**GPS camera quadcopter: product brief**

**Who and why**
- First-time pilots and families want aerial pictures but cannot yet hold an aircraft still.
- It should keep its place by satellite when the sticks are released, and fly home on command.

**Targets**
- Volume: 60,000 a year.
- Size ready to fly: at most 550 x 550 mm and 210 mm high, to lie in a car boot.
- Flying mass: at most 800 g. It carries only its own camera.
- Flight: 9 minutes on a 7.4 V supply, at an average draw of 90 W.
- Camera: 720p, live and recorded. The pilot aims it from level to straight down in flight.
- At least 30 mm clear under the camera on short grass.
- Survives a level drop of 0.3 m onto grass.
- In a slow bump against a flat wall, the propellers do not touch it.
- The pilot can tell nose from tail at dusk.
- Used outdoors in dry weather.

**Must fit**
- Our present charger: two lithium cells in series, 1 A, three-pole JST XH plug at 2.5 mm pitch. The battery is charged outside the aircraft.
- A microSD card, 15 x 11 x 1 mm, changed without tools.

**Ownership**
- The owner can replace a propeller without opening the body.

**Cost**
- Factory cost of 45 US dollars or less, for a shop price near 120.

**Who makes it**
- A toy maker that moulds plastics and assembles by hand.
- The largest moulding press closes with 200 tonnes.
- Line workers use electric screwdrivers. No step may need skilled fitting or adjustment.

The designer's answer:

**Hover power settles the rotors**

I start with the 90 W, because it limits mass and propeller together. Ideal hover power is T^1.5/√(2ρA). I take 60% for the propeller and 60% for motor and gears, both to be tested. At the full 800 g, four 230 mm propellers (0.166 m² of disc) need 35 W ideal and 97 W from the battery, which is too much. At 700 g they need 28.5 W ideal and 79 W drawn, plus about 5 W for camera and electronics. So 700 g becomes my own limit.

Direct drive would save the gears, but small brushed motors suit propellers of about 140 mm. The disc area falls 2.7 times and the hover draw rises to about 130 W. Brushless motors could turn the large propellers directly, but each needs a three-phase controller, and the cost aim rules out four of those. Brushed motors with one gear stage need only a transistor, a diode and a current shunt each.

The 550 mm limit would admit propellers of about 250 mm. They turn slower for the same lift, so the ratio would rise by (250/230)² and the gear would grow to 67 teeth, 34 mm across, under a wider pod. I stay at 230 mm. The rotors stand on a 250 mm square, which leaves 20 mm between neighbouring discs. Diagonal pairs turn the same way, so their torques cancel.

Each rotor takes 28.5/0.6/4 = 12 W in hover. At an estimated 3,700 rpm that is 0.031 N m, and I ask the drive for 0.035 continuously and 0.055 at peak. The motor is a 132-size can that gives 25 W. That is twice the hover power after mesh loss, so about 2^(2/3) = 1.6 times the hover lift. An 11-tooth brass pinion drives a 57-tooth acetal gear, module 0.5, at 5.18 to 1. At peak the tooth force is 0.055/0.01425 = 3.9 N, or about 5 MPa on a 4 mm face. The gear's tips run at 14.6 mm radius, and the screw pillar at the pod's tip begins at about 15.1 mm, so two more teeth would touch it.

The gear centres, 17.08 mm, must come right without adjustment. One moulded carrier therefore holds both the motor and the two 4 x 9 x 4 bearings, 24 mm apart. It is glass-filled nylon, because each motor sheds some 7 W in hover and ABS would soften against a hot can. The pods have open windows for air, which dry-weather use allows. Ribs in the upper shell grip the top of the carrier's tube, so the rotor's mast is held at both ends.

The 4 mm steel shaft turns a red collar through a cross pin, and the collar turns the propeller through a hexagon. A lock nut holds the propeller, but it seats on a shoulder of the shaft, 0.15 mm above the hub's floor. However hard a worker drives it, it cannot crush the plastic. A screwed cap takes up that play.

**One X in two shells**

Separate arms would pack smaller, but they add four joints and four sets of connectors to a hand line. The whole X covers about 320 cm². At 0.4 t/cm² it needs about 130 tonnes, so it fits the press. I mould the body as an upper and a lower ABS shell with 1.5 mm walls, closed by 20 screws from below.

Flight hardly loads the arms. At the neck, 28 mm wide and 27 high, peak lift of 2.7 N on a 46 mm lever gives well under 1 MPa. Falls are the real load case. From 0.3 m, 700 g brings 2.1 J. If legs and grass give 10 mm, that is about 200 N on average and, if they yield like a spring, some 400 N at the end, perhaps on two legs only. With the foot 52 mm outboard of the socket's middle, that bends each root by about 10 N m. Each leg is a closed ABS box made of a trough and a screwed cover, with its tenon in a socket of the shell. A barbed pin holds it.

The legs also set the clearance. The camera's lowest trim stands about 37.6 mm above the ground.

**Eleven amps and a compass**

Nine minutes at 90 W is 13.5 Wh. Two 1.8 Ah cells would give 13.3, so I use 2 Ah, 14.8 Wh. The pack slides into the belly from the rear and latches. On top it would be easier to reach, but it would cover the GPS antenna. Its case also holds the balancing module with the charger's socket. The flight current bypasses that module on its way to a 30 A plug, since a protection trip in the air would drop the aircraft. That alone would leave a short free to start a fire, so a 30 A fuse joins the upper cell's plus tab to the plug. The controller holds each motor to 6 A, so the pack gives 25 A at most, and the fuse carries that. A dead short, with an estimated 40 mΩ in its path, draws 7.4/0.04 = 185 A and melts it. At 12 A its 1.5 mΩ or so cost about 0.02 V.

Above the battery lies a deck with the main board, which floats between silicone washers to keep rotor vibration from the attitude sensor. A frame above that carries the GPS receiver. The compass sits on a shelf at the frame's tail, about 69 mm from the battery leads' pads. Eleven amps in a pair 7 mm apart gives it 2×10⁻⁷ · 11 · 0.007/0.069² = 3 µT, against the earth's 20 or so. Beside the receiver, at 33 mm, it would be over four times as much. The rear left motor's pair, 2.6 A in wires 4 mm apart and 23 mm away, adds up to 4 µT in hover. Together they can turn the heading by some 20 degrees, so the controller must correct it by the currents it reads; that isn't worked out yet.

Each arm carries a 22 AWG motor pair and a thin pair for its light: red in front, green behind. The battery leads are 16 AWG. A four-core lead reaches the camera through a socket in the belly.

**Aiming the lens**

A stabilised gimbal would give steadier pictures, but it adds motors, bearings and tuning that the cost aim will not carry. I leave the housing fixed and tilt only a small drum with the image sensor. Five grams at 10 mm ask for 0.0005 N m, and a 2 g servo gives 0.01. The housing's rails slide into a bracket under the belly and snap home.

**Meeting a wall**

A full hoop round each propeller weighs more and catches the wind. I use a polypropylene loop on each pod that passes outside the disc only at the outer corner. Against a flat wall it stands about 13.5 mm ahead of the blade tips. The loop lies some 14 mm lower than they do, so with a lead of only 3.5 mm a lean of about 14 degrees would bring a blade to the wall first. The extra 10 mm add about 2 g over the four guards. It plugs into the pod's windows, and a clip that releases by a firm pull keeps it there.

**Building and opening it**

The camera's bracket is screwed under the lower shell. Into the shell go the lights and four finished drives, then deck, main board, GPS frame and switch, all from above. The upper shell closes over them. Camera, legs, guards and propellers follow outside, and the battery goes in last. A propeller comes off with fingers for the cap and a 5.5 mm spanner for the nut. A motor leaves its carrier with the pinion on, through a 7.2 mm hole round a 6.8 mm pinion, but the body must be opened first.

**Against the brief**

Size is met: 507 x 507 mm over the guards, and 190 mm to the caps, within 550 and 210. Mass is estimated at 700 g and is met if the weighing agrees. The supply is 7.4 V, as asked. The 90 W average is to be tested; at that draw the pack lasts 14.8/90 h = 9.9 minutes if drained flat, so the 9 minutes leave little reserve and aren't shown. The cells must give 13.5 Wh at 12 A before the low-battery landing, or be larger ones. The lens covers level to straight down, and ground clearance is met, 37.6 mm against 30. Charger and propeller change are met, by the pack's three-pole 2.5 mm XH socket and the outside nut. Dry-weather use waits on the motors' temperature on a hot day; the pods may need larger windows. The card fits, but its slot is only 1.6 mm high and a fingernail must reach the card, so changing it without tools is to be tested; failing that, the slot needs a thumb notch. The lights tell nose from tail by colour; how far they show at dusk is to be tested. The bought sensor and WiFi module give 720p pictures, live and on the card. Keeping its place and flying home are to be tested. The volume isn't settled: at a minute a shot, 60,000 upper shells take 1,000 press hours and the lower ones as many, but the other mouldings and the hand line have yet to be timed. The press is large enough by my estimate. No step needs skilled fitting or adjustment, though many leads and the antenna are soldered on the bench. The drop isn't shown: leg, tenon and pin must be worked out for those 10 N m before the test.

The wall bump is to be tested. At 0.2 m/s two guards share 14 mJ, and each must stop its half within 13.5 mm, which takes about 1 N at the end. A faster bump may bend the loop until the blades touch. The guards lie some 14 mm below the blade tips, so if the aircraft leans toward the wall by more than about 44 degrees, or by less once the loop bends, a blade touches first. This stays open until the loop's stiffness is tested; if a blade touches, the loop must be stiffer or stand higher.

Cost is not costed, so nobody can yet promise the 45 dollars; parts and labour must be priced. Brushed motors, one gear stage, moulded structure and the fixed camera housing serve it.

Other weak spots remain. Pictures will show every movement of the aircraft. Four propellers and twenty screws must come off before the owner reaches a worn motor. The leg pins have square barbs, so a new leg needs a new pin. There is no separate stop circuit: a command or the button disarms the motors, and pulling the battery isolates everything. With the link lost, both put a hand near turning blades, so the controller still needs a proven automatic stop on the ground.

design.py (build123d, millimetres) builds the pieces and their assembly, and ends with product, the parts list, where each made piece names the folder of its shop programs. Its other words: bodies: what moves as one, the first standing still; joins: how the copies of a body hold; joints: a tree, each at 0 in the pose drawn; after: joints that move first; holds_by: the pair that keeps a setting, or hand, or load; stops: copies that meet at the end of a range; couples: gears, screws, belts and cables; cables: drawn only; order: each copy with the way it comes from, and how far; show: about six seconds of the product at work; comes_out: pulls right out; limbs: a latch, tab or flap that bends as part of its piece; yearly: how many are made in a year; spec: the ratings, loads, sizes and flows of such a product; drives: what moves each axis; balances: it walks, flies, swims or balances. Part 1 of 3:

FILE: design.py
"""GPS camera quadcopter: four geared brushed rotors in an X, a tilting camera and a slide-in battery."""

import cmath
import functools
import math
from bisect import bisect

from build123d import *


# ---------------------------------------------------------------- Sizes
# The nose points to -y. On an arm, x runs outward and y across. Heights in the airframe count from the seam of the shells.
SEAM = 134
ROTOR_PITCH = 250
REACH = ROTOR_PITCH / math.sqrt(2)
# station: its arm's angle, its blades' angle, +1 if it turns anticlockwise from above
ROTORS = {"rear left": (45, 138, 1), "rear right": (135, 44, -1), "front right": (225, 146, 1), "front left": (315, 33, -1)}

# Walls, drafts and play of the mouldings
WALL, THIN, RIB = 1.5, 1.2, 0.9
DRAFT, BOSS_DRAFT, SLOT_DRAFT, SHUT_DRAFT = 0.6, 1, 2.5, 3
PLAY, PILOT_PLAY, LEAD_IN = 0.15, 0.1, 0.5
PAD_CORNER, BOARD_CORNER, BOARD_HOLE = 1, 2, 2.2

# Thread-forming screws: thread, length, pilot at its mouth, clearance hole, well for the head, boss
SCREW = dict(d=2, length=6, pilot=1.7, clear=2.3, well=4.3, boss=4.2)
SMALL_SCREW = dict(d=1.7, length=5, pilot=1.44, clear=2, well=3.7, boss=3.6)
WELL_WALL, CUP_H = 1, 1.3

# Hull: each row is a distance along the arm and the size there
WAIST = 38
HALF_WIDTH = [(WAIST, WAIST), (44, 33), (52, 29), (64, 25.3), (82, 21.5), (100, 18), (118, 15), (132, 14), (143, 15), (155, 18), (166, 21), (REACH, 22)]
CROWN = [(0, 30.3), (30, 28), (55, 24), (82, 19.3), (115, 14.7), (131, 13.3), (140, 15), (148, 20), (156, 24.2), (165, 26.3), (REACH, 26.8)]
KEEL = [(0, 25), (50, 23.5), (80, 19.5), (105, 16.3), (128, 13.8), (140, 14), (150, 16.8), (160, 19.8), (REACH, 21)]
CROWN_FULLNESS = [(WAIST, 2.3), (130, 2.3), (155, 2.7), (REACH, 3)]
KEEL_FULLNESS = [(WAIST, 3.2), (80, 2.7), (130, 2.4), (155, 2.7), (REACH, 3)]
CROWN_TAPER = [(0, 0), (135, 0), (REACH, 0.09)]
KEEL_TAPER = [(0, 0), (135, 0), (REACH, 0.02)]
STRAIGHTNESS = [(0, 0), (70, 0), (130, 1), (REACH, 1)]
HULL_LEAN = 0.045
STATIONS, FAN = [WAIST, 39, 41, 44, 48, 53, 60, 69, 78, 87, 96, 105, 114, 122, 129, 135, 141, 147, 153, 159, 165, 170, 173.5, 175.5, REACH], 50
UP, DOWN = 1, -1
LIP_H, LIP_INSET, SEAM_GAP = 1, 0.85, 0.2

# Openings in the shells
POD_WINDOWS = [(0, 71), (-5, 101)]  # centre along the arm from the rotor, and bearing
POD_WINDOW_W = 8.2
UPPER_SILL, UPPER_BACK = 10, 16.4  # each window runs out in a scoop along the pull
LOWER_SILL, LOWER_BACK = -6.5, 18.4
GUARD_WINDOW_Y, GUARD_SILL, GUARD_BACK, GUARD_BEARING = (3.9, 10.7), 5, 17.8, 23
GILLS = [(155, 11), (150.3, 10), (145.6, 9)]
GILL_SILL, GILL_SLANT = 6.5, 20
POD_SLOT_AT, POD_SLOT_L = (159.3, 3.8), 5
VENT_X, VENT_PITCH, VENT_COUNT, VENT_BACK, VENT_SILL, VENT_SLANT = 78.5, 3, 4, 16.4, 4.8, 12
KEEL_VENTS, KEEL_VENT_L, KEEL_VENT_SLANT = [(76, 16.5), (83, 15.5), (90, 14.5)], 6, 125
SLOT_W = 1.2
SHAFT_HOLE_D = 10

# Screws and ribs of the shells
ROOT_SCREW, NECK_SCREW, TIP_SCREW = (65, 17.5), (138, 8.2), (REACH + 18.5, 0)
SHELL_SCREWS = [(x, s * y) for x, y in (ROOT_SCREW, NECK_SCREW) for s in (1, -1)] + [TIP_SCREW]
SHELL_SEAT = -0.5
PILOT_TOPS = {ROOT_SCREW: 13, NECK_SCREW: 8, TIP_SCREW: 6.5}
ARM_RIBS, ARM_RIB_Y = (100, 120), 8.5
CROWN_RIBS = [(65, 15), (100, 12), (120, 9.5)]  # place and lower edge
TIE_W = 2.6

# Belly: height, half width, front, back
BELLY_TOP, BELLY_BOTTOM = (-6, 39, -51.5, 52), (-43, 24.5, -45, 49)
BELLY_CORNER, BELLY_EDGE = 9, 3
BELLY_FLOOR = BELLY_BOTTOM[0] + WALL

# Legs: height above the floor, inner face, outer face (both from the socket's middle), width, width of the outer face
LEG_AT, LEG_TOP = 68, 101
LEG_ROWS = [(-1, 48.1, 56.6, 18.6, 9), (15, 44.8, 54, 16, 8), (30, 39.3, 49.3, 13.5, 7), (45, 31.5, 42, 11.8, 6), (60, 21.5, 33, 11, 6),
            (75, 9.5, 23.3, 11.8, 7), (88, -1.5, 16.8, 13.8, 9.5), (102, -13.8, 14, 16.1, 12.1)]
LEG_COVER_T = 1.5
LEG_SCREWS = [(8.5, 48.6), (36, 39.3), (80, 10)]  # height and head seat
SOCKET_X, SOCKET_W = (-13, 14), (16, 12)
SOCKET_STEP_X, SOCKET_STEP_Z, SOCKET_STEP = 7, 107, 0.3  # the jog in the seam round a leg's root is a shallow rebate
TENON_H, TENON_FIT = 9.6, WALL + 0.2
LEG_PIN_Z, LEG_PIN_W, LEG_PIN_H = 106.5, 4.2, 3
LEG_CLIP_L, LEG_CLIP_W, LEG_CLIP_H, LEG_CLIP_RISE = 7.5, 6.4, 8, 2.5
PRONG_T, BARB, BARB_L = 1.1, 0.5, 2

# Lights
LENS_AT, LENS_L, LENS_W, LENS_TOP, LENS_SKIN, LENS_SLOPE = 112.3, 40, 13, -7, -15.5, 6
LENS_DOME = [(0, 1, 1), (2.4, 0.86, 0.9), (4.3, 0.62, 0.62), (5.2, 0.32, 0.24)]  # depth, share of length, share of width
LIGHT_SCREW_X, LENS_TAB_D, LENS_TAB_T = 23.5, 5.8, 1
LIGHT_BOARD, LIGHT_PADS = (53, 9, 1), [(-17.5, 1.5), (-17.5, -1.5)]

# Rotor drive, from the rotor's axis
MODULE, PINION_TEETH, GEAR_TEETH, SHIFT = 0.5, 11, 57, 0.3
PINION_BACKLASH, GEAR_BACKLASH = 0.04, 0.12
CENTRE_PLAY = 0.08  # room in the mesh for the mouldings' scatter and a warm gear
MOTOR_X = -MODULE * (PINION_TEETH + GEAR_TEETH) / 2 - CENTRE_PLAY
MOTOR_D, MOTOR_FLATS, MOTOR_L, MOTOR_BOSS, MOTOR_SHAFT, MOTOR_HOLES = 20.4, 15.4, 25, (6.15, 1.5), (2, 7), 12.3  # 132-size can motor
MOTOR_TAG, MOTOR_TAIL, MOTOR_PLAY = (-9.2, 3, 23.3), (8, 1.5), 0.05
PINION_TIP_D = MODULE * (PINION_TEETH + 2 + 2 * SHIFT)
CARRIER_Z, CARRIER_T, CARRIER_TOP, CARRIER_TUBE_D, CRADLE_H = -9, 1.5, 19, 11.6, 5
RING_Z, RING_PLAY, RING_GRIP = 15.5, 0.4, 0.09
CARRIER_SCREWS = [(-13, 13.5), (-13, -13.5), (-28.5, 0)]
BEARING_BORE, BEARING_D, BEARING_W, BEARING_RING_D = 4, 9, 4, 5.6  # bearing 684
BEARING_PLAY, BEARING_GRIP, CRUSH_RIBS, CRUSH_RIB_D = 0.12, 0.1, 6, 0.8
GEAR_Z, GEAR_W, GEAR_RIM_D, GEAR_HUB_D, GEAR_HOLES = -14, 4, 24, 7.6, (6, 4.6, 8)
GEAR_GRIP, END_PLAY = 0.1, 0.2
GEAR_SEAT = CARRIER_Z - END_PLAY
PINION_Z, PINION_W, PINION_BORE, PINION_LEAD_IN, PINION_GRIP = -14.5, 5, 2, 0.3, 0.04
SHAFT_Z, SHAFT_COLLAR, SHAFT_TOP, SHAFT_THREAD = -16, (5.5, 1.6), 52.8, 3
SHAFT_PITCH, KNURL_D = 0.5, 3
SHAFT_BLANK = SHAFT_THREAD - 0.65 * SHAFT_PITCH
PIN_D, PIN_L, PIN_Z = 1.5, 8, 29.5

# Rotor head
COLLAR_Z, COLLAR_D, COLLAR_FOOT_D, COLLAR_WIDEST, COLLAR_EAR = 27.4, 19, 17.4, 31.5, (9, 2.5)
HUB_Z, HUB_TOP, HUB_D, HUB_FOOT_D = 33.5, 42.5, 15.4, 12
HUB_BAND = (38, 40.7)  # straight where the mould parts
HEX_AF, HEX_H = 6.6, 3.6
HUB_RECESS_D, HUB_FLOOR, HUB_PLAY = 10.5, 40.3, 0.15
NUT_SEAT = HUB_FLOOR + HUB_PLAY  # the shaft's shoulder: it takes the nut's whole load, and the plastic none
# radius, leading edge, its height, chord, blade angle, thickness
BLADE_ROWS = [(6, 3.6, 40.9, 8.6, 16, 3), (13, 5.2, 41.4, 15, 28, 2.6), (21, 7.2, 41.8, 23.5, 27, 2.1), (31, 8.2, 42, 27, 24, 1.8), (44, 8, 42, 26, 21.5, 1.7), (58, 7.2, 42, 23.5, 19, 1.6),
              (72, 6.4, 42, 20.3, 17.5, 1.5), (86, 5.6, 42, 17, 16, 1.3), (100, 4.8, 42, 13.6, 14.5, 1.2), (110, 4.2, 42, 11.2, 13.5, 1.1), (115, 3, 41.8, 8.4, 13, 1)]
BLADE_EDGE, BLADE_ROUND, BLADE_CAMBER = 0.8, 0.25, 0.045
BLADE_BULGE = [(0, 0), (0.35, 1), (0.7, 0.68), (1, 0)]  # shares of the chord and of the camber
CAP_D, CAP_H = 16.2, 13.5
CAP_BOSS_D, CAP_BOSS_Z, CAP_TAPPED, CAP_DRILLED, CAP_DRILL = 6, 4.3, 6.8, 7.6, 2.5  # M3
CAP_CURVE = [(1, 0), (0.92, 0.3), (0.74, 0.62), (0.44, 0.9), (0, 1)]  # shares of radius and height
CAP_DIMPLE_Z, CAP_DIMPLE_AT, CAP_DIMPLE_R, CAP_DIMPLE_TILT = 7, 6, 20, 20  # height and radius of its middle, radius of its hollow, lean
NUT_AF, NUT_H, NUT_WASHER = 5.5, 4, (9, 3.2, 1)  # ISO 10511 M3 on a captive washer

# Guard, from the rotor's axis: along, across, width, height of its bar
GUARD_ROWS = [(25, 5, 5.6, 3.6), (34, 12, 5.4, 4), (48, 23.5, 4.6, 4.2), (70.9, 42.7, 3.8, 5), (92.8, 59.8, 3.4, 6.4), (105.8, 66.8, 3.2, 7),
              (114.3, 65.3, 3, 5.8), (120.8, 54.8, 2.8, 4.2), (125.8, 38, 2.6, 3.4), (129.3, 19.5, 2.6, 3.4), (130.3, 0, 2.6, 3.4)]
GUARD_RISE = [(0, 13), (48, 13), (68, 15), (85, 20), (100, 25.5), (112, 28), (160, 29)]
SADDLE = [(23.2, 4.8), (23.5, 13), (21, 18.5), (19.9, 19), (16.4, 23.5)]  # radius and height of its outer face
SADDLE_W, SADDLE_TOP_W, FORK_X, FORK_H = 26, 18, 29, 4.4
LUG_X, LUG_Y, LUG_TOP, NOTCH_W = 12, 7.2, 15.3, 12
GUARD_CLIP_X, GUARD_CLIP_W, GUARD_CLIP_Z = 28.5, 15, (5.1, 10.6)
GUARD_PRONG_T, GUARD_PRONG_TOP, GUARD_CATCH, RELEASE_ANGLE = 1.4, 7.8, 19.35, 55

# Battery, from the middle of its front bottom edge
BATTERY_Y, BATTERY_Z = -37.5, -39.2
BATTERY_W, BATTERY_L, BATTERY_H, BATTERY_CORNER, BAY_PLAY = 38, 97.5, 24.6, 2.5, 0.3
CELL_SIZE, CELL_EDGE, CELL_Y, CELL_Z, CELL_TAB_X = (34, 75, 9), 2, 14.4, 3, 9  # pouch 903475
CELL_PAD, CELL_PAD_PITCH = (28, 8, 3.5), 65  # a strip at each end; between them the cells may swell by 2.4, or 13%
CELL_MIDDLE, LID_RIB_H = CELL_Y + CELL_SIZE[1] / 2, 2
BATTERY_SCREWS = [(x, y) for x in (-14, 14) for y in (5, 92.8)]
BATTERY_SEAT = 7.3
LATCH_W, LATCH_ROOT, LATCH_TIP, LATCH_CATCH, LATCH_BARB, LATCH_SLIT, LATCH_ANGLE = 15, 74, 94.5, 85, 0.9, 1, 6.5
PLUG_W, PLUG_H, PLUG_L, PLUG_PIN, PLUG_PITCH, PLUG_FLANGE = 12, 7, 6.5, (2, 5), 5, 1
PLUG_Z = BATTERY_H - THIN - PLUG_H
POLES = {"red": -1, "black": 1}  # the side of x on which plus and minus lie, in the battery, its socket and the main board alike
FUSE, FUSE_CAP = (10.1, 3.1, 3.1), 2  # its inner end cap lies straight behind the plug's plus pole
FUSE_AT = (POLES["red"] * (PLUG_PITCH + FUSE[0] - FUSE_CAP) / 2, CELL_Y - FUSE[1] / 2, PLUG_Z + (PLUG_H - FUSE[2]) / 2)
PROTECTION_SIZE, CHARGE_SOCKET, CHARGE_PITCH = (20, 1, 10), (9.9, 7, 5.75), 2.5  # JST XH, three poles
CHARGE_TOP, CHEEK_END = PLUG_Z - PILOT_PLAY, 11
BULKHEAD_Y = -39.4
SOCKET_SCREWS, SOCKET_EAR_W, SOCKET_EAR_T = [(x, -40.4) for x in (-11, 11)], 4.6, 1.5
SOCKET_TOP = BATTERY_Z + PLUG_Z + PLUG_H
RAIL_X, RAIL_Y = 10, (-36, 42)

# Deck, main board and GPS frame
DECK_Z = BATTERY_Z + BATTERY_H + BAY_PLAY
DECK_Y, DECK_SKIRT, DECK_EAR_W = (-32, 43), 9, 8
DECK_SCREWS = [(x, y) for x in (-37.5, 37.5) for y in (-16, 16)]
BOARD_SCREWS = [(x, y) for x in (-17, 17) for y in (-27, 27)]
POST_TOP, POST_D, POST_HOLLOW, SPIGOT_D, SPIGOT_HOLE = -7.5, 6.8, 4.3, 4, 4.5
WASHER, WASHER_ROOM = (7.6, 4.3, 1.5), 1.2
MAIN_BOARD = (68, 64, 1.6)
BOARD_Z = POST_TOP + WASHER_ROOM
BOARD_TOP = BOARD_Z + MAIN_BOARD[2]
FRAME_FOOT, DECK_RIB_H, FRAME_RIB_H = BOARD_TOP + WASHER_ROOM, 4.5, 4
BAROMETER_AT, BAROMETER_TAPE, BAROMETER_WINDOW, BAROMETER_FOAM = (11.5, -6), (13, 13, 1.5), 7, (13, 13, 4)
FRAME_Z, FRAME_SIZE, FRAME_CORNER, FRAME_NOTCH = 13, (42, 62), 4, (24, 7.5)
GPS_Y, GPS_BOARD, GPS_PATCH, GPS_TAPE, FOIL = -3, (25, 25, 3), (18, 18, 4), (20, 20, 1), (30, 30, 0.1)
COMPASS_AT, COMPASS_BOARD, COMPASS_CHIP, COMPASS_KEY, COMPASS_PITCH = (9, 38), (10, 10, 1), (3, 3, 0.9), 2, 1.27
SHELF_ARM_L = 10
BUTTON_Y, BUTTON_D, BUTTON_FLANGE_D, BUTTON_Z, BUTTON_H, BUTTON_TRAVEL = 20, 11, 13.4, 24.6, 5.4, 0.25
BUTTON_FLOAT = 0.6  # room over the flange, so that the shell never holds the switch down
BUTTON_HOLE, BUTTON_GRIP = 11.8, 0.08
SWITCH_BODY, SWITCH_STEM = (6, 3.5), (3.5, 6)  # 6 x 6 x 9.5 tactile switch
SWITCH_BOARD, SWITCH_SCREW_X = (25, 13, 1), 9.5
SWITCH_Z = BUTTON_Z + BUTTON_H - THIN - SWITCH_BODY[1] - SWITCH_STEM[1]
SWITCH_PADS = [(-1.5, -5), (1.5, -5)]

# Camera, from its tilt axis: height, front, back, half width
CAMERA_AT, CAMERA_TILT = (0, -16, 56), 20
EGG_ROWS = [(-17.4, 4, 12, 3), (-16.2, -4, 20.5, 10), (-12, -12.5, 29, 17.8), (-5.5, -18, 36.5, 23.3), (2.5, -20, 40, 25.3), (10, -18.3, 39, 24), (16.5, -14, 36.5, 20.3), (22, -9.5, 34, 16.5), (30, -8.5, 33, 15.5)]
EGG_ROOF = 28.7
LENS_SLOT, BEZEL_LIP, BEZEL_W, BEZEL_T = 11, 13, 18.6, 1
DRUM_R, DRUM_W, DRUM_HUB, BARREL_D, BARREL_END = 13.3, 11.4, (5.8, 6.4), 9, 17
PIVOT_D, PIVOT_END = 3, 9.5
SENSOR_BODY, SENSOR_Y, SENSOR_BARREL_D = (8.4, 3), -11.3, 6.5
SERVO_X, SERVO_SIZE, SERVO_Y, SPLINE = 6.6, (16, 8.2, 12.3), 4, (3.6, 2.8, 2)
VIDEO_BOARD, VIDEO_AT, VIDEO_RIBS = (26, 30, 1), (12.5, 14.8), (3, 22)
CAMERA_SCREWS = [(-7.8, 14.6), (29, 0)]
CAMERA_DIMPLE_D, CAMERA_DIMPLE_X = 2.3, 11.5  # in the left half, opposite the front screw's well
PERFORATION_ROWS = [(17.1, -1.5, 8), (19.3, -3, 9), (21.5, -4.5, 10), (23.7, -3, 9), (25.9, -1.5, 9)]  # height, first hole, holes
PERFORATION_D, PERFORATION_PITCH = 1.1, 3
PERFORATIONS = [(y + k * PERFORATION_PITCH, z) for z, y, count in PERFORATION_ROWS for k in range(count)]
CARD_SLOT, CARD_TONGUE = (12.4, 1.6), (14, 34)  # takes a microSD card, 11 x 1
LEAD_HOLE, SLEEVE, SLEEVE_SPAN = (27, 20.5, 3.3), (3.2, 2.1, 4.8), (8, 15)  # sleeve: outside, bore, flange
RAIL_WEB, RAIL_LIP, RAIL_SPAN, RAIL_Z = 10.4, 13.4, (-2, 25), 32
RAIL_TOP = SEAM + BELLY_BOTTOM[0] - CAMERA_AT[2] - 2 * PLAY
BRACKET_Y, BRACKET_W, BRACKET_H, BRACKET_ARM_H, BRACKET_BARB = (-31, -3), 40, 6, 2.8, 0.8
BRACKET_SCREWS = [(x, y) for x in (-17, 17) for y in (-27, -8)]
LEAD_SOCKET_AT, LEAD_SOCKET, LEAD_PITCH, LEAD_GRIP = (-23.6, 11.5, -33), (4, 8, 9), 1.25, 0.04

# Plugs and pads on the main board
MOTOR_PLUG, MOTOR_PLUG_PITCH = (28, 25), 3.96  # JST VH, one in each corner
LIGHT_PLUG, SMALL_PLUG_PITCH = (30, 13), 2  # JST PH, one for each arm
CAMERA_PLUG, GPS_PLUG, SWITCH_PLUG, ANTENNA_PAD = (-30, 0), (30, 0), (-6, 28.2), (1, 29.5)
ANTENNA_D, ANTENNA_PATH = 0.8, [(0, 0, 0), (0, 0, 9), (17.5, 15, 9)]  # a quarter wave
ANTENNA_CORE, ANTENNA_HOLE = (0.6, 2.4), 0.7
MOTOR_PLUG_TOP, SMALL_PLUG_TOP = BOARD_TOP + 16.5, BOARD_TOP + 8
BATTERY_PADS, WIRE_HOLE = [(3.5 * side, -28) for side in POLES.values()], 2.85


# ---------------------------------------------------------------- Features that many pieces use
def tan(degrees):
    return math.tan(math.radians(degrees))


def smooth(rows, at, start=0):
    """The size at a place, on a curve that passes through the rows without overshoot and ends level."""
    rates = [(b[1] - a[1]) / (b[0] - a[0]) for a, b in zip(rows, rows[1:])]
    slopes = [start, *(2 * p * q / (p + q) if p * q > 0 else 0 for p, q in zip(rates, rates[1:])), 0]
    k = min(max(bisect([row[0] for row in rows], at) - 1, 0), len(rows) - 2)
    (x0, a), (x1, b) = rows[k:k + 2]
    step = x1 - x0
    t = (at - x0) / step
    return (1 - t) ** 2 * ((1 + 2 * t) * a + t * step * slopes[k]) + t * t * ((3 - 2 * t) * b + (t - 1) * step * slopes[k + 1])


class Round(BasePartObject):
    """A boss or hole along z: diameter d at start, growing by its draft toward end."""

    def __init__(self, d, start, end, draft=BOSS_DRAFT, mode=Mode.ADD):
        height, plane = abs(end - start), Plane((0, 0, start), (1, 0, 0), (0, 0, end - start))
        shape = Solid.make_cone(d / 2, d / 2 + height * tan(draft), height, plane) if draft else Solid.make_cylinder(d / 2, height, plane)
        super().__init__(shape, mode=mode)


class Slab(BasePartObject):
    """A rib, pad or pocket along z: length x width with a corner radius at start, growing by its draft toward end."""

    def __init__(self, length, width, start, end, draft=DRAFT, radius=0, mode=Mode.ADD):
        grow = max(abs(end - start) * tan(draft), 0)
        wide, narrow = (end, start) if draft > 0 else (start, end)
        face = Face.make_rect(length + 2 * grow, width + 2 * grow, Plane((0, 0, wide), (1, 0, 0), (0, 0, narrow - wide)))
        if radius:
            face = face.fillet_2d(radius + grow, face.vertices())
        way = Vector(0, 0, narrow - wide)
        super().__init__(Solid.extrude_taper(face, way, abs(draft)) if draft else Solid.extrude(face, way), mode=mode)


class Pilot(Round):
    """The cored hole in which a screw forms its thread."""

    def __init__(self, screw, mouth, end, mode=Mode.SUBTRACT):
        super().__init__(screw["pilot"], mouth, end, -BOSS_DRAFT, mode)


class LeadIn(Round):
    """The chamfer at the mouth of a hole of diameter d, which runs from there up (1) or down (-1)."""

    def __init__(self, d, mouth, inward, size=LEAD_IN, mode=Mode.SUBTRACT):
        super().__init__(d + 2 * size, mouth, mouth + inward * 2 * size, -45, mode)


def boss_cup(seat):
    """A ring under a screw's hole, which centres a piece on the boss that it stands on."""
    bore = SCREW["boss"] + 2 * PILOT_PLAY
    with BuildPart() as cup:
        Round(bore + 2 * WELL_WALL, seat, seat - CUP_H, -BOSS_DRAFT)
        Round(bore, seat, seat - CUP_H, mode=Mode.SUBTRACT)
        LeadIn(bore, seat - CUP_H, UP, 0.4)
    return cup.part


def turned(x, y, angle):
    return Location((x, y, 0), (0, 0, angle))


def span(limits):
    """Middle and length of a pair of limits."""
    return (limits[0] + limits[1]) / 2, limits[1] - limits[0]


def gear_outline(teeth, shift, backlash):
    """Involute teeth, 20 degrees, the first on +x."""
    pitch = MODULE * teeth / 2
    base, tip, root = pitch * math.cos(math.radians(20)), pitch + MODULE * (1 + shift), pitch - MODULE * (1.25 - shift)
    involute = lambda r: math.tan(a := math.acos(min(base / r, 1))) - a
    half = lambda r: (MODULE * (math.pi / 2 + 2 * shift * tan(20)) - backlash) / (2 * pitch) + involute(pitch) - involute(r)
    point = lambda r, angle: (r * math.cos(angle), r * math.sin(angle))
    foot = max(base, root)
    with BuildSketch() as outline:
        with BuildLine():
            for k in range(teeth):
                middle, step = 2 * math.pi * k / teeth, 2 * math.pi / teeth
                for side in (-1, 1):
                    ThreePointArc(*[point(r, middle + side * half(r)) for r in (foot, (foot + tip) / 2, tip)])
                    if foot > root:
                        Line(*[point(r, middle + side * half(foot)) for r in (root, foot)])
                ThreePointArc(*[point(tip, middle + side * half(tip)) for side in (-1, 0, 1)])
                ThreePointArc(*[point(root, middle + a) for a in (half(foot), step / 2, step - half(foot))])
        make_face()
    return outline.sketch


# ---------------------------------------------------------------- The hull
def hull_point(side, station, angle):
    """A point of the skin, from the arm's ridge (angle 0) to the seam (90). Near the waist the sections bend, so that the arms flow into each other."""
    heights, fullness, taper = (CROWN, CROWN_FULLNESS, CROWN_TAPER) if side == UP else (KEEL, KEEL_FULLNESS, KEEL_TAPER)
    station -= (1 - angle / 90) * (station - WAIST) * max(1 - (station - WAIST) / FAN, 0) ** 2
    width, power, straight = smooth(HALF_WIDTH, station, -1), smooth(fullness, station), smooth(STRAIGHTNESS, station)
    out, rise = abs(math.sin(math.radians(angle))), abs(math.cos(math.radians(angle)))
    size = (out ** power + rise ** power) ** (-1 / power)
    rise *= size
    out *= size * (1 - HULL_LEAN * rise - smooth(taper, station) * rise ** 2)
    bent = cmath.sqrt(complex(station ** 2 - width ** 2, 2 * station * width * out))
    plan = bent + straight * (complex(station, out * width) - bent)
    return Vector(plan.real, plan.imag, side * rise * smooth(heights, abs(bent) + straight * (station - abs(bent))))


def hull_section(side, station, inset):
    """Half a section of the arm, set in from the skin."""
    points = []
    for angle in range(0, 91, 9):
        point, step = hull_point(side, station, angle), -0.5 if angle == 90 else 0.5
        normal = (hull_point(side, station + 0.05, angle) - point).cross((hull_point(side, station, angle + step) - point) / step).normalized() * side
        if station == WAIST:
            normal = Vector((normal.X + normal.Y) / 2, (normal.X + normal.Y) / 2, normal.Z) if angle else Vector(0, 0, side)
        point -= Vector(normal.X * (station < REACH), normal.Y * (angle > 0), normal.Z) * inset
        points.append(Vector(point.X, point.Y, point.Z * (angle < 90)))
    return Edge.make_spline(points, parameters=list(range(len(points))))


@functools.cache
def hull(side, inset=0):
    """The solid X above or below the seam: each arm is two lofted flanks and the pod's revolved nose."""
    sections = [hull_section(side, station, inset) for station in STATIONS]
    flank = Shell.make_loft([Wire([section]) for section in sections]).face()
    nose = Face.revolve(sections[-1].mirror(Plane.XZ), 180, Axis((REACH, 0, 0), (0, 0, 1)))
    skin = [face.rotate(Axis.Z, arm) for face in (flank, flank.mirror(Plane.XZ), nose) for arm, _, _ in ROTORS.values()]
    rim = [edge for face in skin for edge in face.edges() if all(abs((edge @ t).Z) < 1e-4 for t in (0, 0.5, 1))]
    return Solid(Shell([*skin, Face(Wire(rim))]))


def seam_outline(inset):
    return hull(DOWN, inset).faces().filter_by(GeomType.PLANE)[0]


@functools.cache
def belly(inset=0):
    with BuildPart() as tub:
        for (z, half, front, back), lift in ((BELLY_TOP, inset), (BELLY_BOTTOM, inset)):
            with BuildSketch(Plane((0, (front + back) / 2, z + lift))):
                RectangleRounded(2 * half - 1.4 * inset, back - front - 1.8 * inset, BELLY_CORNER - inset)
        loft(ruled=True)
        fillet(tub.faces().sort_by(Axis.Z)[0].edges(), BELLY_EDGE - inset)
    return tub.part


def pod_windows(sill, end, back):
    """The two windows on one side of a pod. Steel that comes along z forms them, and leaves a scoop beside each."""
    with BuildPart() as windows:
        for x, bearing in POD_WINDOWS:
            with Locations(turned(REACH + x, 0, bearing) * Pos(back + 5, 0)):
                Slab(10, POD_WINDOW_W, sill, end, SHUT_DRAFT, 0.5)
    return windows.part


@functools.cache
def upper_openings():
    """Windows, gills and vents of one arm of the upper shell."""
    with BuildPart() as guard_window:
        middle, width = span(GUARD_WINDOW_Y)
        with Locations((REACH + 20, middle)):
            Slab(16, width, GUARD_SILL, 25, SHUT_DRAFT)
        with Locations(turned(REACH, 0, GUARD_BEARING) * Pos(GUARD_BACK + 10, 0)):
            Slab(20, 20, GUARD_SILL - 1, 26, SHUT_DRAFT, mode=Mode.INTERSECT)
    with BuildPart() as openings:
        add([guard_window.part, pod_windows(UPPER_SILL, 27, UPPER_BACK)])
        with Locations(*[turned(x, y, 90 + GILL_SLANT) * Pos(5, 0) for x, y in GILLS]):
            Slab(10, SLOT_W, GILL_SILL, 25, SLOT_DRAFT, 0.4)
        with Locations(POD_SLOT_AT):
            Slab(SLOT_W, POD_SLOT_L, 21, 28, SLOT_DRAFT, 0.4)
        for k in range(VENT_COUNT):
            x = VENT_X + (k - (VENT_COUNT - 1) / 2) * VENT_PITCH
            with Locations(turned(x, VENT_BACK + (VENT_X - x) * tan(VENT_SLANT), 90 + VENT_SLANT) * Pos(4, 0)):
                Slab(8, SLOT_W, VENT_SILL, 17, SLOT_DRAFT, 0.4)
        mirror(about=Plane.XZ)
    return openings.part


@functools.cache
def lower_openings():
    """Windows, vents and screw wells of one arm of the lower shell."""
    with BuildPart() as openings:
        add(pod_windows(LOWER_SILL, -22, LOWER_BACK))
        with Locations(*[turned(x, y, KEEL_VENT_SLANT) for x, y in KEEL_VENTS]):
            Slab(KEEL_VENT_L, SLOT_W, -8, -24, SLOT_DRAFT, 0.5)
        mirror(about=Plane.XZ)
        with Locations(*[turned(x, y, 180) for x, y in SHELL_SCREWS]):
            Round(SCREW["well"], SHELL_SEAT, -24)
            Round(SCREW["clear"], SHELL_SEAT, LIP_H, 0)
    return openings.part


def socket_outline(inset):
    """Plan of a leg's socket."""
    (x0, x1), (w0, w1) = SOCKET_X, SOCKET_W
    with BuildSketch() as outline:
        Polygon((x0, -w0 / 2), (x1, -w1 / 2), (x1, w1 / 2), (x0, w0 / 2), align=None)
        if inset:
            offset(amount=-inset, kind=Kind.INTERSECTION)
    return outline.sketch


def leg_shoulder(floor):
    """The face on which a leg meets its socket; it slopes by the leg's draft."""
    return Plane((SOCKET_X[0], 0, floor + LEG_TOP), (1, 0, -tan(DRAFT)), (tan(DRAFT), 0, 1))


def leg_socket():
    low, high = LEG_TOP - SEAM - 1, -14
    with BuildPart() as socket:
        extrude(Pos(0, 0, high) * socket_outline(-(high - low) * tan(1)), low - high, taper=1)
        fillet(socket.edges().filter_by(lambda edge: abs((edge % 0).Z) > 0.9), 1.5)
        extrude(Pos(0, 0, low) * socket_outline(WALL), high - low, taper=DRAFT, mode=Mode.SUBTRACT)
        split(bisect_by=leg_shoulder(-SEAM))
        extrude(leg_shoulder(-SEAM) * Pos(-SOCKET_X[0], 0) * socket_outline(WALL - 0.4), 0.8, taper=45, mode=Mode.SUBTRACT)  # leads the tenon in
        with BuildPart(mode=Mode.SUBTRACT):
            with Locations((SOCKET_X[1], 0)):
                Slab(2 * (SOCKET_X[1] - SOCKET_STEP_X), 2 * SOCKET_W[0], SOCKET_STEP_Z - SEAM, low)
            extrude(Pos(0, 0, low) * socket_outline(SOCKET_STEP), high - low, taper=-1, mode=Mode.SUBTRACT)
    return socket.part


@functools.cache
def leg_pin_way():
    """The window for a leg's retainer, formed from inside the shell."""
    with BuildPart() as way:
        with Locations((LEG_AT + SOCKET_X[1] - 0.6, 0)):
            Slab(2.6, LEG_PIN_W + 2 * BARB + 0.2, LEG_PIN_Z - SEAM - LEG_PIN_H / 2 - 0.1, -16, SHUT_DRAFT)
    return way.part


@functools.cache
def battery_mouth():
    """The opening at the rear of the belly, formed by a slide."""
    with BuildPart() as mouth:
        with Locations(Plane.XZ.location * Pos(0, BATTERY_Z + BATTERY_H / 2 + 0.1)):
            Slab(BATTERY_W + 2 * BAY_PLAY, BATTERY_H + BAY_PLAY, -44, -200, DRAFT, 0.6)
    return mouth.part


def lead_socket_hole():
    with BuildPart() as hole:
        with Locations(LEAD_SOCKET_AT[:2]):
            Slab(LEAD_SOCKET[0] + 0.1, LEAD_SOCKET[1] + 0.1, LEAD_SOCKET_AT[2], BELLY_BOTTOM[0] - 1)
    return hole.part


def tube_ring():
    """Grips the top of a carrier's tube with ribs that the tube crushes, so that the rotor's mast is held at both ends"""
    grip = RING_Z + 2 * LEAD_IN
    tube = CARRIER_TUBE_D + 2 * (CARRIER_TOP - grip) * tan(BOSS_DRAFT)
    with BuildPart() as ring:
        Round(tube + RING_PLAY + 2 * THIN, RING_Z, 30)
        Round(tube + RING_PLAY, RING_Z, 30, -BOSS_DRAFT, Mode.SUBTRACT)
        with PolarLocations((tube - RING_GRIP + CRUSH_RIB_D) / 2, CRUSH_RIBS, 30):
            Round(CRUSH_RIB_D, grip, 30)
        LeadIn(tube + RING_PLAY, RING_Z, UP)
    return ring.part


@functools.cache
def make_upper_shell():
    with BuildPart() as arm:  # what stands inside one arm
        for (x, y), top in PILOT_TOPS.items():
            with Locations((x, y)):
                Round(SCREW["boss"], LIP_H / 2, 30)
            with Locations((x, y + 6) if y else (x + 3, y)):
                Slab(*((RIB, 12) if y else (6, TIE_W)), LIP_H / 2, 30)
            with Locations((x, y)):
                Pilot(SCREW, 0, top)
        with Locations((REACH + LUG_X, span((LUG_Y, GUARD_WINDOW_Y[1]))[0])):  # rib that holds a guard's lug down
            Slab(5, THIN, LUG_TOP + 0.1, 30)
        mirror(about=Plane.XZ)
        for x, edge in CROWN_RIBS:
            with Locations((x, 0)):
                Slab(RIB, 2 * ROOT_SCREW[1] - SCREW["boss"] + 1, edge, 30)
        with Locations((REACH, 0)):
            add(tube_ring())
    with BuildPart() as room:
        add(hull(UP, WALL))
        with Locations((0, BUTTON_Y)):
            Round(BUTTON_FLANGE_D + 1, BUTTON_Z + THIN + BUTTON_FLOAT, 32, mode=Mode.SUBTRACT)
        with PolarLocations(0, 4, 45):
            add(arm.part, mode=Mode.SUBTRACT)
    with BuildPart() as holes:
        with Locations((0, 0, -1)):
            add(Solid.extrude(seam_outline(LIP_INSET - PLAY), (0, 0, LIP_H + 1)))
        Slab(400, 400, -1, SEAM_GAP, 0)
        with Locations((0, BUTTON_Y)):
            Round(BUTTON_HOLE, BUTTON_Z, 32, 0)
            LeadIn(BUTTON_HOLE, BUTTON_Z + THIN + BUTTON_FLOAT, UP, 0.3, Mode.ADD)
        with PolarLocations(REACH, 4, 45):
            Round(SHAFT_HOLE_D, 23, 30, 0)
        with PolarLocations(0, 4, 45):
            add(upper_openings())
    with BuildPart() as shell:
        add(hull(UP))
        add(room.part, mode=Mode.SUBTRACT)
        add(holes.part, mode=Mode.SUBTRACT)
    return shell.part


@functools.cache
def make_lower_shell():
    with BuildPart() as arm:  # what stands inside one arm
        with Locations(ROOT_SCREW, NECK_SCREW, TIP_SCREW):
            Round(SCREW["well"] + 2 * WELL_WALL, LIP_H + 0.5, -26)
        for x, y in (ROOT_SCREW, NECK_SCREW, *[(x, ARM_RIB_Y) for x in ARM_RIBS]):
            with Locations((x, y + 6)):
                Slab(RIB, 12, -1, -26)
        mirror(about=Plane.XZ)
        with Locations((ROOT_SCREW[0], 0)):
            Slab(RIB, 2 * ROOT_SCREW[1], -12, -26)
        for x, y, top in [(REACH + x, y, CARRIER_Z) for x, y in CARRIER_SCREWS] + [(LENS_AT + s * LIGHT_SCREW_X, 0, LENS_TOP - LENS_TAB_T) for s in (1, -1)]:
            with Locations((x, y)):
                Round(SCREW["boss"], top, -26)
                Pilot(SCREW, top, top - (5.2 if top == CARRIER_Z else 4.6))
    with BuildPart() as bay:  # what stands inside the belly
        with Locations(*[(s * RAIL_X, span(RAIL_Y)[0]) for s in (1, -1)]):
            Slab(THIN, span(RAIL_Y)[1], BATTERY_Z, -44)
        ears = SOCKET_TOP - SOCKET_EAR_T
        with Locations((0, BULKHEAD_Y)):
            Slab(2 * SOCKET_SCREWS[1][0], THIN, ears - 0.2, -44)
            Slab(PLUG_W + 2 * PLAY, 4, BATTERY_Z + PLUG_Z - PLAY, 0, mode=Mode.SUBTRACT)
        with Locations(*[(x, y - 6) for x, y in SOCKET_SCREWS]):
            Slab(RIB, 12, ears - 1, -44)
        with Locations(*SOCKET_SCREWS):
            Round(SCREW["boss"], ears, -44, DRAFT)
            Pilot(SCREW, ears, ears - 5.2)
        with Locations(*DECK_SCREWS):
            Round(SCREW["boss"], DECK_Z, -28)
            Pilot(SCREW, DECK_Z, DECK_Z - 5.4)
        with Locations(LEAD_SOCKET_AT[:2]):
            Slab(LEAD_SOCKET[0] + 2 * THIN, LEAD_SOCKET[1] + 2 * THIN, LEAD_SOCKET_AT[2], -44)
    with BuildPart() as room:
        add(hull(DOWN, WALL))
        add(Solid.extrude(seam_outline(WALL), (0, 0, LIP_H + 1)))
        add(belly(WALL))
        add(bay.part, mode=Mode.SUBTRACT)
        with PolarLocations(0, 4, 45):
            add(arm.part, mode=Mode.SUBTRACT)
    with BuildPart() as arm_holes:
        add([lower_openings(), leg_pin_way()])
        with BuildSketch(Plane((LENS_AT, 0, -24))):
            SlotOverall(LENS_L + 2 * PLAY + 0.2, LENS_W + 2 * PLAY + 0.2)
        extrude(amount=15)
    with BuildPart() as holes:
        add([battery_mouth(), lead_socket_hole()])
        with Locations(*BRACKET_SCREWS):
            Round(SCREW["clear"], -44, BELLY_FLOOR + 0.5, 0)
        with PolarLocations(0, 4, 45):
            add(arm_holes.part)
    with BuildPart() as shell:
        add(hull(DOWN))
        add(Solid.extrude(seam_outline(LIP_INSET), (0, 0, LIP_H)))
        add(belly())
        with PolarLocations(LEG_AT, 4, 45):
            add(leg_socket())
        add(room.part, mode=Mode.SUBTRACT)
        add(holes.part, mode=Mode.SUBTRACT)
    return shell.part


# ---------------------------------------------------------------- Legs
def leg_body(inset):
    """The leg's faceted outside, or its room; both run on past the inner face."""
    with BuildPart() as body:
        for k, (z, inner, outer, width, face) in enumerate(LEG_ROWS):
            a, b = LEG_ROWS[max(k - 1, 0)], LEG_ROWS[min(k + 1, len(LEG_ROWS) - 1)]
            front = outer - inset * math.hypot(1, (b[2] - a[2]) / (b[0] - a[0]))
            knee, start = inner + 0.45 * (front - inner), inner - 1 - inset
            half = [(start, width / 2 - inset + (inner - start) * tan(4)), (knee, width / 2 - inset - (knee - inner) * tan(4)), (front, face / 2 - 0.7 * inset)]
            with BuildSketch(Plane.XY.offset(z)):
                Polygon(*[(x, -y) for x, y in half], *half[::-1], align=None)
        loft()
    return body.part


@functools.cache
def behind_leg(shift):
    """All that lies inboard of the leg's inner face, moved outward by shift."""
    with BuildPart() as behind:
        with BuildSketch(Plane.XZ):
            with BuildLine():
                curve = Spline(*[(inner + shift * (1 + 0.3 * z / LEG_TOP), z) for z, inner, *_ in LEG_ROWS])
                low, high = curve @ 0, curve @ 1
                Polyline(high, (high.X, 140), (-60, 140), (-60, -30), (low.X, -30), low)
            make_face()
        extrude(amount=40, both=True)
    return behind.part


def leg_between(low, high):
    """The height of a leg between its sole and its shoulder, each set in and sloping by the draft."""
    with BuildPart() as between:
        Slab(200, 60, -5, LEG_TOP + 5, 0)
        split(bisect_by=Plane((LEG_ROWS[0][1], 0, low), (1, 0, tan(DRAFT)), (-tan(DRAFT), 0, 1)))
        split(bisect_by=leg_shoulder(-high), keep=Keep.BOTTOM)
    return between.part


def tenon(inset, start, low, high):
    """The leg's tenon or its room, tapering outward."""
    (x0, x1), (w0, w1) = SOCKET_X, SOCKET_W
    with BuildPart() as shape:
        for x, slope in ((x0 + start, 0), (x1 - inset, (x1 - x0) * tan(DRAFT))):
            with BuildSketch(Plane.YZ.offset(x)):
                with Locations((0, (low + high) / 2)):
                    Rectangle(w0 + (w1 - w0) * (x - x0) / (x1 - x0) - 2 * inset, high - low - 2 * slope)
        loft(ruled=True)
    return shape.part


@functools.cache
def make_leg():
    with BuildPart() as room:
        add(leg_body(WALL))
        add(leg_between(WALL, WALL), mode=Mode.INTERSECT)
        for z, seat in LEG_SCREWS:
            with Locations(Plane.YZ.location * Pos(0, z)):
                Round(SMALL_SCREW["boss"], seat + 1, seat + 20, mode=Mode.SUBTRACT)
    with BuildPart() as plug:
        add(tenon(TENON_FIT, TENON_FIT, LEG_TOP - 1, LEG_TOP + TENON_H))
        chamfer(plug.faces().sort_by(Axis.Z)[-1].edges().sort_by(Axis.X)[1:], LEAD_IN)
    with BuildPart() as leg:
        add(leg_body(0))
        add(leg_between(0, 0), mode=Mode.INTERSECT)
        add(room.part, mode=Mode.SUBTRACT)
        add(plug.part)
        add(tenon(TENON_FIT + THIN, 0, LEG_TOP + 0.3, LEG_TOP + TENON_H - THIN), mode=Mode.SUBTRACT)
        add(behind_leg(LEG_COVER_T), mode=Mode.SUBTRACT)
        with Locations(Plane.YZ.location * Pos(0, LEG_PIN_Z)):
            Slab(LEG_PIN_W + 0.2, LEG_PIN_H + 0.2, SOCKET_X[1] - 4, SOCKET_X[1], 0, mode=Mode.SUBTRACT)
        for z, seat in LEG_SCREWS:
            with Locations(Plane.YZ.location * Pos(0, z)):
                Pilot(SMALL_SCREW, seat, seat + SMALL_SCREW["length"] + 0.5)
    return leg.part


@functools.cache
def leg_cover_wells():
    with BuildPart() as wells:
        for z, seat in LEG_SCREWS:
            with Locations(Plane.YZ.location * Pos(0, z)):
                Round(SMALL_SCREW["well"], seat, seat - 9)
                Round(SMALL_SCREW["clear"], seat, seat + 1, 0)
    return wells.part


@functools.cache
def make_leg_cover():
    with BuildPart() as cover:
        add(leg_body(0))
        add(leg_between(0, 0), mode=Mode.INTERSECT)
        add(behind_leg(LEG_COVER_T), mode=Mode.INTERSECT)
        for z, seat in LEG_SCREWS:
            with Locations(Plane.YZ.location * Pos(0, z)):
                Round(SMALL_SCREW["well"] + 2 * WELL_WALL, seat + 1, seat - 9)
        add(behind_leg(0), mode=Mode.SUBTRACT)
        add(leg_cover_wells(), mode=Mode.SUBTRACT)
    return cover.part


@functools.cache
def make_leg_retainer():
    """A forked pin whose barbs snap behind the tenon's wall. Its origin is on the socket's outer face."""
    catch, inner, half = -(TENON_FIT + THIN + 0.4), LEG_PIN_W / 2 - PRONG_T, LEG_PIN_W / 2
    low = -LEG_PIN_H / 2
    with BuildPart() as clip:
        with BuildSketch(Plane.XZ):
            Polygon((0, low), (LEG_CLIP_L, low + LEG_CLIP_RISE), (LEG_CLIP_L, low + 2 * LEG_CLIP_RISE), (0, low + LEG_CLIP_H), align=None)
        extrude(amount=LEG_CLIP_W, both=True)
        with Locations((LEG_CLIP_L / 2 + 0.1, 0)):
            Slab(LEG_CLIP_L, LEG_CLIP_W, low, low + LEG_CLIP_H, -DRAFT, 0.8, Mode.INTERSECT)
        with BuildSketch(Plane.XY.offset(low)):
            Polygon((1, inner), (1, half), (catch, half), (catch, half + BARB), (catch - BARB_L, half - 0.2), (catch - BARB_L, inner), align=None)
            mirror(about=Plane.XZ)
        extrude(amount=LEG_PIN_H)
        Slab(2 * (LEG_CLIP_L - WALL), 2 * inner, low, low + LEG_CLIP_H, mode=Mode.SUBTRACT)
    return clip.part


# ---------------------------------------------------------------- Lights
def lens_body(inset):
    length, width = LENS_L - 2 * inset, LENS_W - 2 * inset
    skin = Plane((0, 0, LENS_SKIN), (1, 0, tan(LENS_SLOPE)), (-tan(LENS_SLOPE), 0, 1))
    with BuildPart() as body:
        for depth, along, across in LENS_DOME:
            with BuildSketch(skin.offset(-depth * (1 - inset / LENS_DOME[-1][0]))):
                SlotOverall(length * along, width * across)
        loft()
        with BuildSketch(skin):
            SlotOverall(length, width)
        with BuildSketch(Plane.XY.offset(LENS_TOP)):
            SlotOverall(length + 0.2, width + 0.3)
        loft(ruled=True)
    return body.part


@functools.cache
def make_light_lens():
    with BuildPart() as lens:
        add(lens_body(0))
        with BuildSketch(Plane.XY.offset(LENS_TOP)):
            SlotCenterToCenter(2 * LIGHT_SCREW_X, LENS_TAB_D)
            with GridLocations(2 * LIGHT_SCREW_X, 0, 2, 1):
                Circle(SCREW["clear"] / 2, mode=Mode.SUBTRACT)
        extrude(amount=-LENS_TAB_T)
        add(lens_body(THIN), mode=Mode.SUBTRACT)
    return lens.part


def circuit_board(size, holes, hole_d=BOARD_HOLE, wire_holes=()):
    with BuildPart() as board:
        with BuildSketch():
            RectangleRounded(size[0], size[1], BOARD_CORNER)
            with Locations(*holes):
                Circle(hole_d / 2, mode=Mode.SUBTRACT)
            for place, d in wire_holes:
                with Locations(place):
                    Circle(d / 2, mode=Mode.SUBTRACT)
        extrude(amount=size[2])
    return board.part


def make_light_board():
    return circuit_board(LIGHT_BOARD, [(s * LIGHT_SCREW_X, 0) for s in (1, -1)])


def make_main_board():
    return circuit_board(MAIN_BOARD, BOARD_SCREWS, SPIGOT_HOLE, [(ANTENNA_PAD, ANTENNA_HOLE), *[(place, WIRE_HOLE) for place in BATTERY_PADS]])


def make_switch_board():
    return circuit_board(SWITCH_BOARD, [(s * SWITCH_SCREW_X, 0) for s in (1, -1)])


# ---------------------------------------------------------------- Rotor drive
def can_outline(gap):
    """Plan of the motor's flat can."""
    with BuildSketch() as outline:
        Circle(MOTOR_D / 2 + gap)
        Rectangle(MOTOR_FLATS + 2 * gap, 2 * MOTOR_D, mode=Mode.INTERSECT)
    return outline.sketch


@functools.cache
def make_carrier():
    """A wall round the motor's can sets the gears' centres; the hole under it lets the motor come and go with its pinion on."""
    floor = CARRIER_Z + CARRIER_T
    with BuildPart() as cradle:
        seat = Pos(MOTOR_X, 0, floor)
        extrude(seat * can_outline(MOTOR_PLAY + THIN), CRADLE_H, taper=DRAFT)
        extrude(seat * can_outline(MOTOR_PLAY), CRADLE_H, taper=-DRAFT, mode=Mode.SUBTRACT)
        chamfer(cradle.faces().sort_by(Axis.Z)[-1].inner_wires()[0].edges(), LEAD_IN)
    with BuildPart() as carrier:
        with BuildSketch(Plane.XY.offset(CARRIER_Z)):
            (x, y), _, (tail, _) = CARRIER_SCREWS
            half = [(tail - 3, 2.5), (MOTOR_X - 5, y - 1.5), (x - 2, y + 3.3), (x + 3.3, y + 3.3), (x + 6.5, 8.5), (0, 5)]
            Polygon(*half[::-1], *[(a, -b) for a, b in half], align=None)
            fillet(vertices().filter_by(lambda corner: corner.X < -1), 2)
        extrude(amount=CARRIER_T)
        Round(CARRIER_TUBE_D, CARRIER_TOP, CARRIER_Z)
        add(cradle.part)
        with Locations(*CARRIER_SCREWS[:2]):
            add(boss_cup(CARRIER_Z))
        with Locations(*[(-6.5, s * 3) for s in (1, -1)]):
            Slab(2 * (-6.5 - MOTOR_X - MOTOR_FLATS / 2 - 0.8), THIN, CARRIER_TOP - 6, floor)
        for mouth, inward in ((CARRIER_Z, 1), (CARRIER_TOP, -1)):  # a seat at each end, whose ribs the bearing crushes
            Round(BEARING_D + BEARING_PLAY, mouth, mouth + inward * BEARING_W, 0, Mode.SUBTRACT)
            with PolarLocations((BEARING_D - BEARING_GRIP + CRUSH_RIB_D) / 2, CRUSH_RIBS):
                Round(CRUSH_RIB_D, mouth + inward, mouth + inward * BEARING_W, 0)
                Round(CRUSH_RIB_D, mouth + inward, mouth + inward * 0.3, -20)
        Round(BEARING_D - 2.2, CARRIER_Z, CARRIER_TOP, mode=Mode.SUBTRACT)
        with Locations((MOTOR_X, 0)):
            Round(PINION_TIP_D + 0.4, CARRIER_Z, floor, 0, Mode.SUBTRACT)
        with Locations(*CARRIER_SCREWS, *[(MOTOR_X, s * MOTOR_HOLES / 2) for s in (1, -1)]):
            Round(SCREW["clear"], CARRIER_Z, floor, 0, Mode.SUBTRACT)
    return carrier.part


@functools.cache
def make_main_gear():
    """Pressed on the knurl until it meets the shaft's shoulder, which sets the end play; the shaft's foot is then flush with it."""
    top, (count, hole, circle) = GEAR_Z + GEAR_W, GEAR_HOLES
    with BuildPart() as gear:
        extrude(Pos(0, 0, GEAR_Z) * gear_outline(GEAR_TEETH, -SHIFT, GEAR_BACKLASH), GEAR_W, dir=(0, 0, 1))
        Round(GEAR_RIM_D, GEAR_Z + (GEAR_W + WALL) / 2, top, 3, Mode.SUBTRACT)
        Round(GEAR_RIM_D, GEAR_Z + (GEAR_W - WALL) / 2, GEAR_Z, 3, Mode.SUBTRACT)
        Round(GEAR_HUB_D, GEAR_Z + GEAR_W / 2, SHAFT_Z, -1)
        Round(GEAR_HUB_D, GEAR_Z + GEAR_W / 2, top, -1)
        Round(BEARING_RING_D, GEAR_SEAT, top, 30)  # takes the rotor's lift to the lower bearing
        with PolarLocations(circle, count):
            Round(hole, GEAR_Z, top, 0, Mode.SUBTRACT)
        Round(KNURL_D - GEAR_GRIP, SHAFT_Z, CARRIER_Z, 0, Mode.SUBTRACT)
    return gear.part


@functools.cache
def make_pinion():
    """Pressed on flush with the end of the motor's shaft, before the motor is fitted."""
    with BuildPart() as pinion:
        extrude(gear_outline(PINION_TEETH, SHIFT, PINION_BACKLASH), PINION_W, dir=(0, 0, 1))
        Round(PINION_BORE, 0, PINION_W, 0, Mode.SUBTRACT)
        Round(PINION_BORE, PINION_W - PINION_LEAD_IN, PINION_W, 45, Mode.SUBTRACT)
    return pinion.part

def shaft_profile(journal=BEARING_BORE / 2, tip=SHAFT_THREAD / 2):
    """Radius and height of the rotor shaft, from its foot to its tip."""
    collar, thick = SHAFT_COLLAR
    return [(0, SHAFT_Z), (KNURL_D / 2 - 0.3, SHAFT_Z), (KNURL_D / 2, SHAFT_Z + LEAD_IN), (KNURL_D / 2, GEAR_SEAT), (journal - 0.15, GEAR_SEAT), (journal, GEAR_SEAT + LEAD_IN),
            (journal, CARRIER_TOP), (collar / 2, CARRIER_TOP), (collar / 2, CARRIER_TOP + thick), (journal, CARRIER_TOP + thick), (journal, NUT_SEAT),
            (SHAFT_BLANK / 2, NUT_SEAT), (tip, NUT_SEAT + NUT_WASHER[2]), (tip, SHAFT_TOP - 0.3), (tip - 0.3, SHAFT_TOP), (0, SHAFT_TOP)]


@functools.cache
def make_rotor_shaft():
    with BuildPart() as shaft:
        with BuildSketch(Plane.XZ):
            Polygon(*shaft_profile(), align=None)
        revolve(axis=Axis.Z)
        with Locations(Plane.YZ.location * Pos(0, PIN_Z)):
            Round(PIN_D, -3, 3, 0, Mode.SUBTRACT)
    return shaft.part


@functools.cache
def make_hub_collar():
    """Seats on the shaft's cross pin, and drives the propeller by a hexagon."""
    r, foot, under = COLLAR_D / 2, COLLAR_FOOT_D / 2, HUB_Z - WALL
    with BuildPart() as collar:
        with BuildSketch(Plane.XZ):
            with BuildLine():
                TangentArc((r, COLLAR_WIDEST), (foot, COLLAR_Z), tangent=(-tan(3), -1))
                Polyline((foot, COLLAR_Z), (foot - THIN, COLLAR_Z), (foot - THIN - 0.1, under), (0, under), (0, HUB_Z), (r - 0.2, HUB_Z), (r, COLLAR_WIDEST))
            make_face()
        revolve(axis=Axis.Z)
        with BuildPart() as ears:
            Round(COLLAR_D - 0.4, HUB_Z, HUB_Z + COLLAR_EAR[1], -6)
            Round(HUB_D + 0.6, HUB_Z, HUB_Z + COLLAR_EAR[1], mode=Mode.SUBTRACT)
            Slab(COLLAR_EAR[0], 30, HUB_Z, HUB_Z + COLLAR_EAR[1], -30, mode=Mode.INTERSECT)
        Round(PIN_L, COLLAR_Z + 0.4, under)
        with BuildSketch(Plane.XY.offset(HUB_Z)):
            RegularPolygon(HEX_AF / 2, 6, major_radius=False)
        extrude(amount=HEX_H, taper=DRAFT)
        chamfer(collar.faces().sort_by(Axis.Z)[-1].edges(), LEAD_IN)
        Round(BEARING_BORE + 0.1, COLLAR_Z, HUB_Z + HEX_H, 0, Mode.SUBTRACT)
        LeadIn(BEARING_BORE + 0.1, COLLAR_Z + 0.4, UP)
        Slab(PIN_L + 1, PIN_D + 0.25, PIN_Z + PIN_D / 2, COLLAR_Z, mode=Mode.SUBTRACT)
    return collar.part


def blade_point(row, share, lift=0):
    """A point of a blade's section: a share of the chord behind the leading edge, lifted off the chord."""
    radius, lead, height, chord, angle, _ = row
    return Vector(radius, lead - share * chord * math.cos(math.radians(angle)), height - BLADE_EDGE / 2 - share * chord * math.sin(math.radians(angle)) + lift)


def blade():
    """A cambered blade along +x that turns anticlockwise."""
    sections = []
    for row in BLADE_ROWS:
        camber, swell = BLADE_CAMBER * row[3], (row[5] - BLADE_EDGE) / 2
        top, bottom = [Edge.make_spline([blade_point(row, share, bulge * (camber + side * swell) + side * BLADE_EDGE / 2) for share, bulge in BLADE_BULGE], parameters=[share for share, _ in BLADE_BULGE]) for side in (1, -1)]
        nose, tail = [Edge.make_three_point_arc(top @ end, blade_point(row, end) + Vector(0, ahead * BLADE_ROUND, 0), bottom @ end) for end, ahead in ((0, 1), (1, -1))]
        sections.append(Wire([top, tail, bottom, nose]))
    return Solid.make_loft(sections)


@functools.cache
def make_anticlockwise_propeller():
    r, roof = HUB_D / 2, HUB_Z + HEX_H + 0.3
    with BuildPart() as propeller:
        with BuildSketch(Plane.XZ):
            with BuildLine():
                TangentArc((r, HUB_BAND[0]), (HUB_FOOT_D / 2, HUB_Z), tangent=(-tan(3), -1))
                Polyline((HUB_FOOT_D / 2, HUB_Z), (0, HUB_Z), (0, HUB_TOP), (r - 0.1, HUB_TOP), (r, HUB_BAND[1]), (r, HUB_BAND[0]))
            make_face()
        revolve(axis=Axis.Z)
        with PolarLocations(0, 2):
            add(blade())
        Round(HUB_RECESS_D, HUB_FLOOR, HUB_TOP, SLOT_DRAFT, Mode.SUBTRACT)
        with BuildSketch(Plane.XY.offset(HUB_Z)):
            RegularPolygon(HEX_AF / 2 + 0.1, 6, major_radius=False)
        extrude(amount=roof - HUB_Z, taper=DRAFT, mode=Mode.SUBTRACT)
        Round(BEARING_BORE + 0.1, HUB_FLOOR, HUB_Z, mode=Mode.SUBTRACT)
        LeadIn(BEARING_BORE + 0.1, roof, UP)
    return propeller.part


@functools.cache
def make_clockwise_propeller():
    with BuildPart() as propeller:
        add(mirror(make_anticlockwise_propeller(), about=Plane.XZ, mode=Mode.PRIVATE))
    return propeller.part


def cap_body(inset):
    r, height = CAP_D / 2 - inset, CAP_H - inset
    with BuildPart() as body:
        with BuildSketch(Plane.XZ):
            with BuildLine():
                Spline(*[(r * a, height * b) for a, b in CAP_CURVE], tangents=[(-0.1, 1), (-1, 0)])
                Polyline((0, height), (0, 0), (r, 0))
            make_face()
        revolve(axis=Axis.Z)
    return body.part


def cap_moulding():
    """The dome with a dimple for finger and thumb, and its boss, cored for the tap drill."""
    with BuildPart() as cap:
        add(cap_body(0))
        with PolarLocations(0, 2, 90), Locations(Pos(CAP_DIMPLE_AT, 0, CAP_DIMPLE_Z) * Rot(0, -CAP_DIMPLE_TILT, 0) * Pos(CAP_DIMPLE_R, 0)):
            Sphere(CAP_DIMPLE_R, mode=Mode.SUBTRACT)
        add(cap_body(WALL), mode=Mode.SUBTRACT)
        Round(CAP_BOSS_D, CAP_BOSS_Z, CAP_H - WALL)
        Round(CAP_DRILL - 0.3, CAP_BOSS_Z, CAP_BOSS_Z + CAP_DRILLED - 0.5, -BOSS_DRAFT, Mode.SUBTRACT)
    return cap.part


@functools.cache
def make_spinner_cap():
    """Screws onto the shaft's end above the lock nut, until its rim bears on the propeller and takes up its play, finger tight."""
    floor = CAP_BOSS_Z + CAP_DRILLED
    with BuildPart() as cap:
        add(cap_moulding())
        with BuildSketch(Plane.XZ):
            Polygon((0, 0), (SHAFT_THREAD / 2, 0), (SHAFT_THREAD / 2, CAP_BOSS_Z + CAP_TAPPED), (CAP_DRILL / 2, CAP_BOSS_Z + CAP_TAPPED),
                    (CAP_DRILL / 2, floor), (0, floor + CAP_DRILL / 2 * tan(31)), align=None)
        revolve(axis=Axis.Z, mode=Mode.SUBTRACT)
    return cap.part


# ---------------------------------------------------------------- Guards
@functools.cache
def pod_nose(gap):
    """The pod's round outside with a gap, about the rotor's axis."""
    curve = hull_section(UP, REACH, -gap).moved(Pos(-REACH, 0, 0))
    face = Face(Wire([curve, Edge.make_line(curve @ 1, (0, 0, 0)), Edge.make_line((0, 0, 0), curve @ 0)]))
    return Solid.revolve(face, 360, Axis.Z)
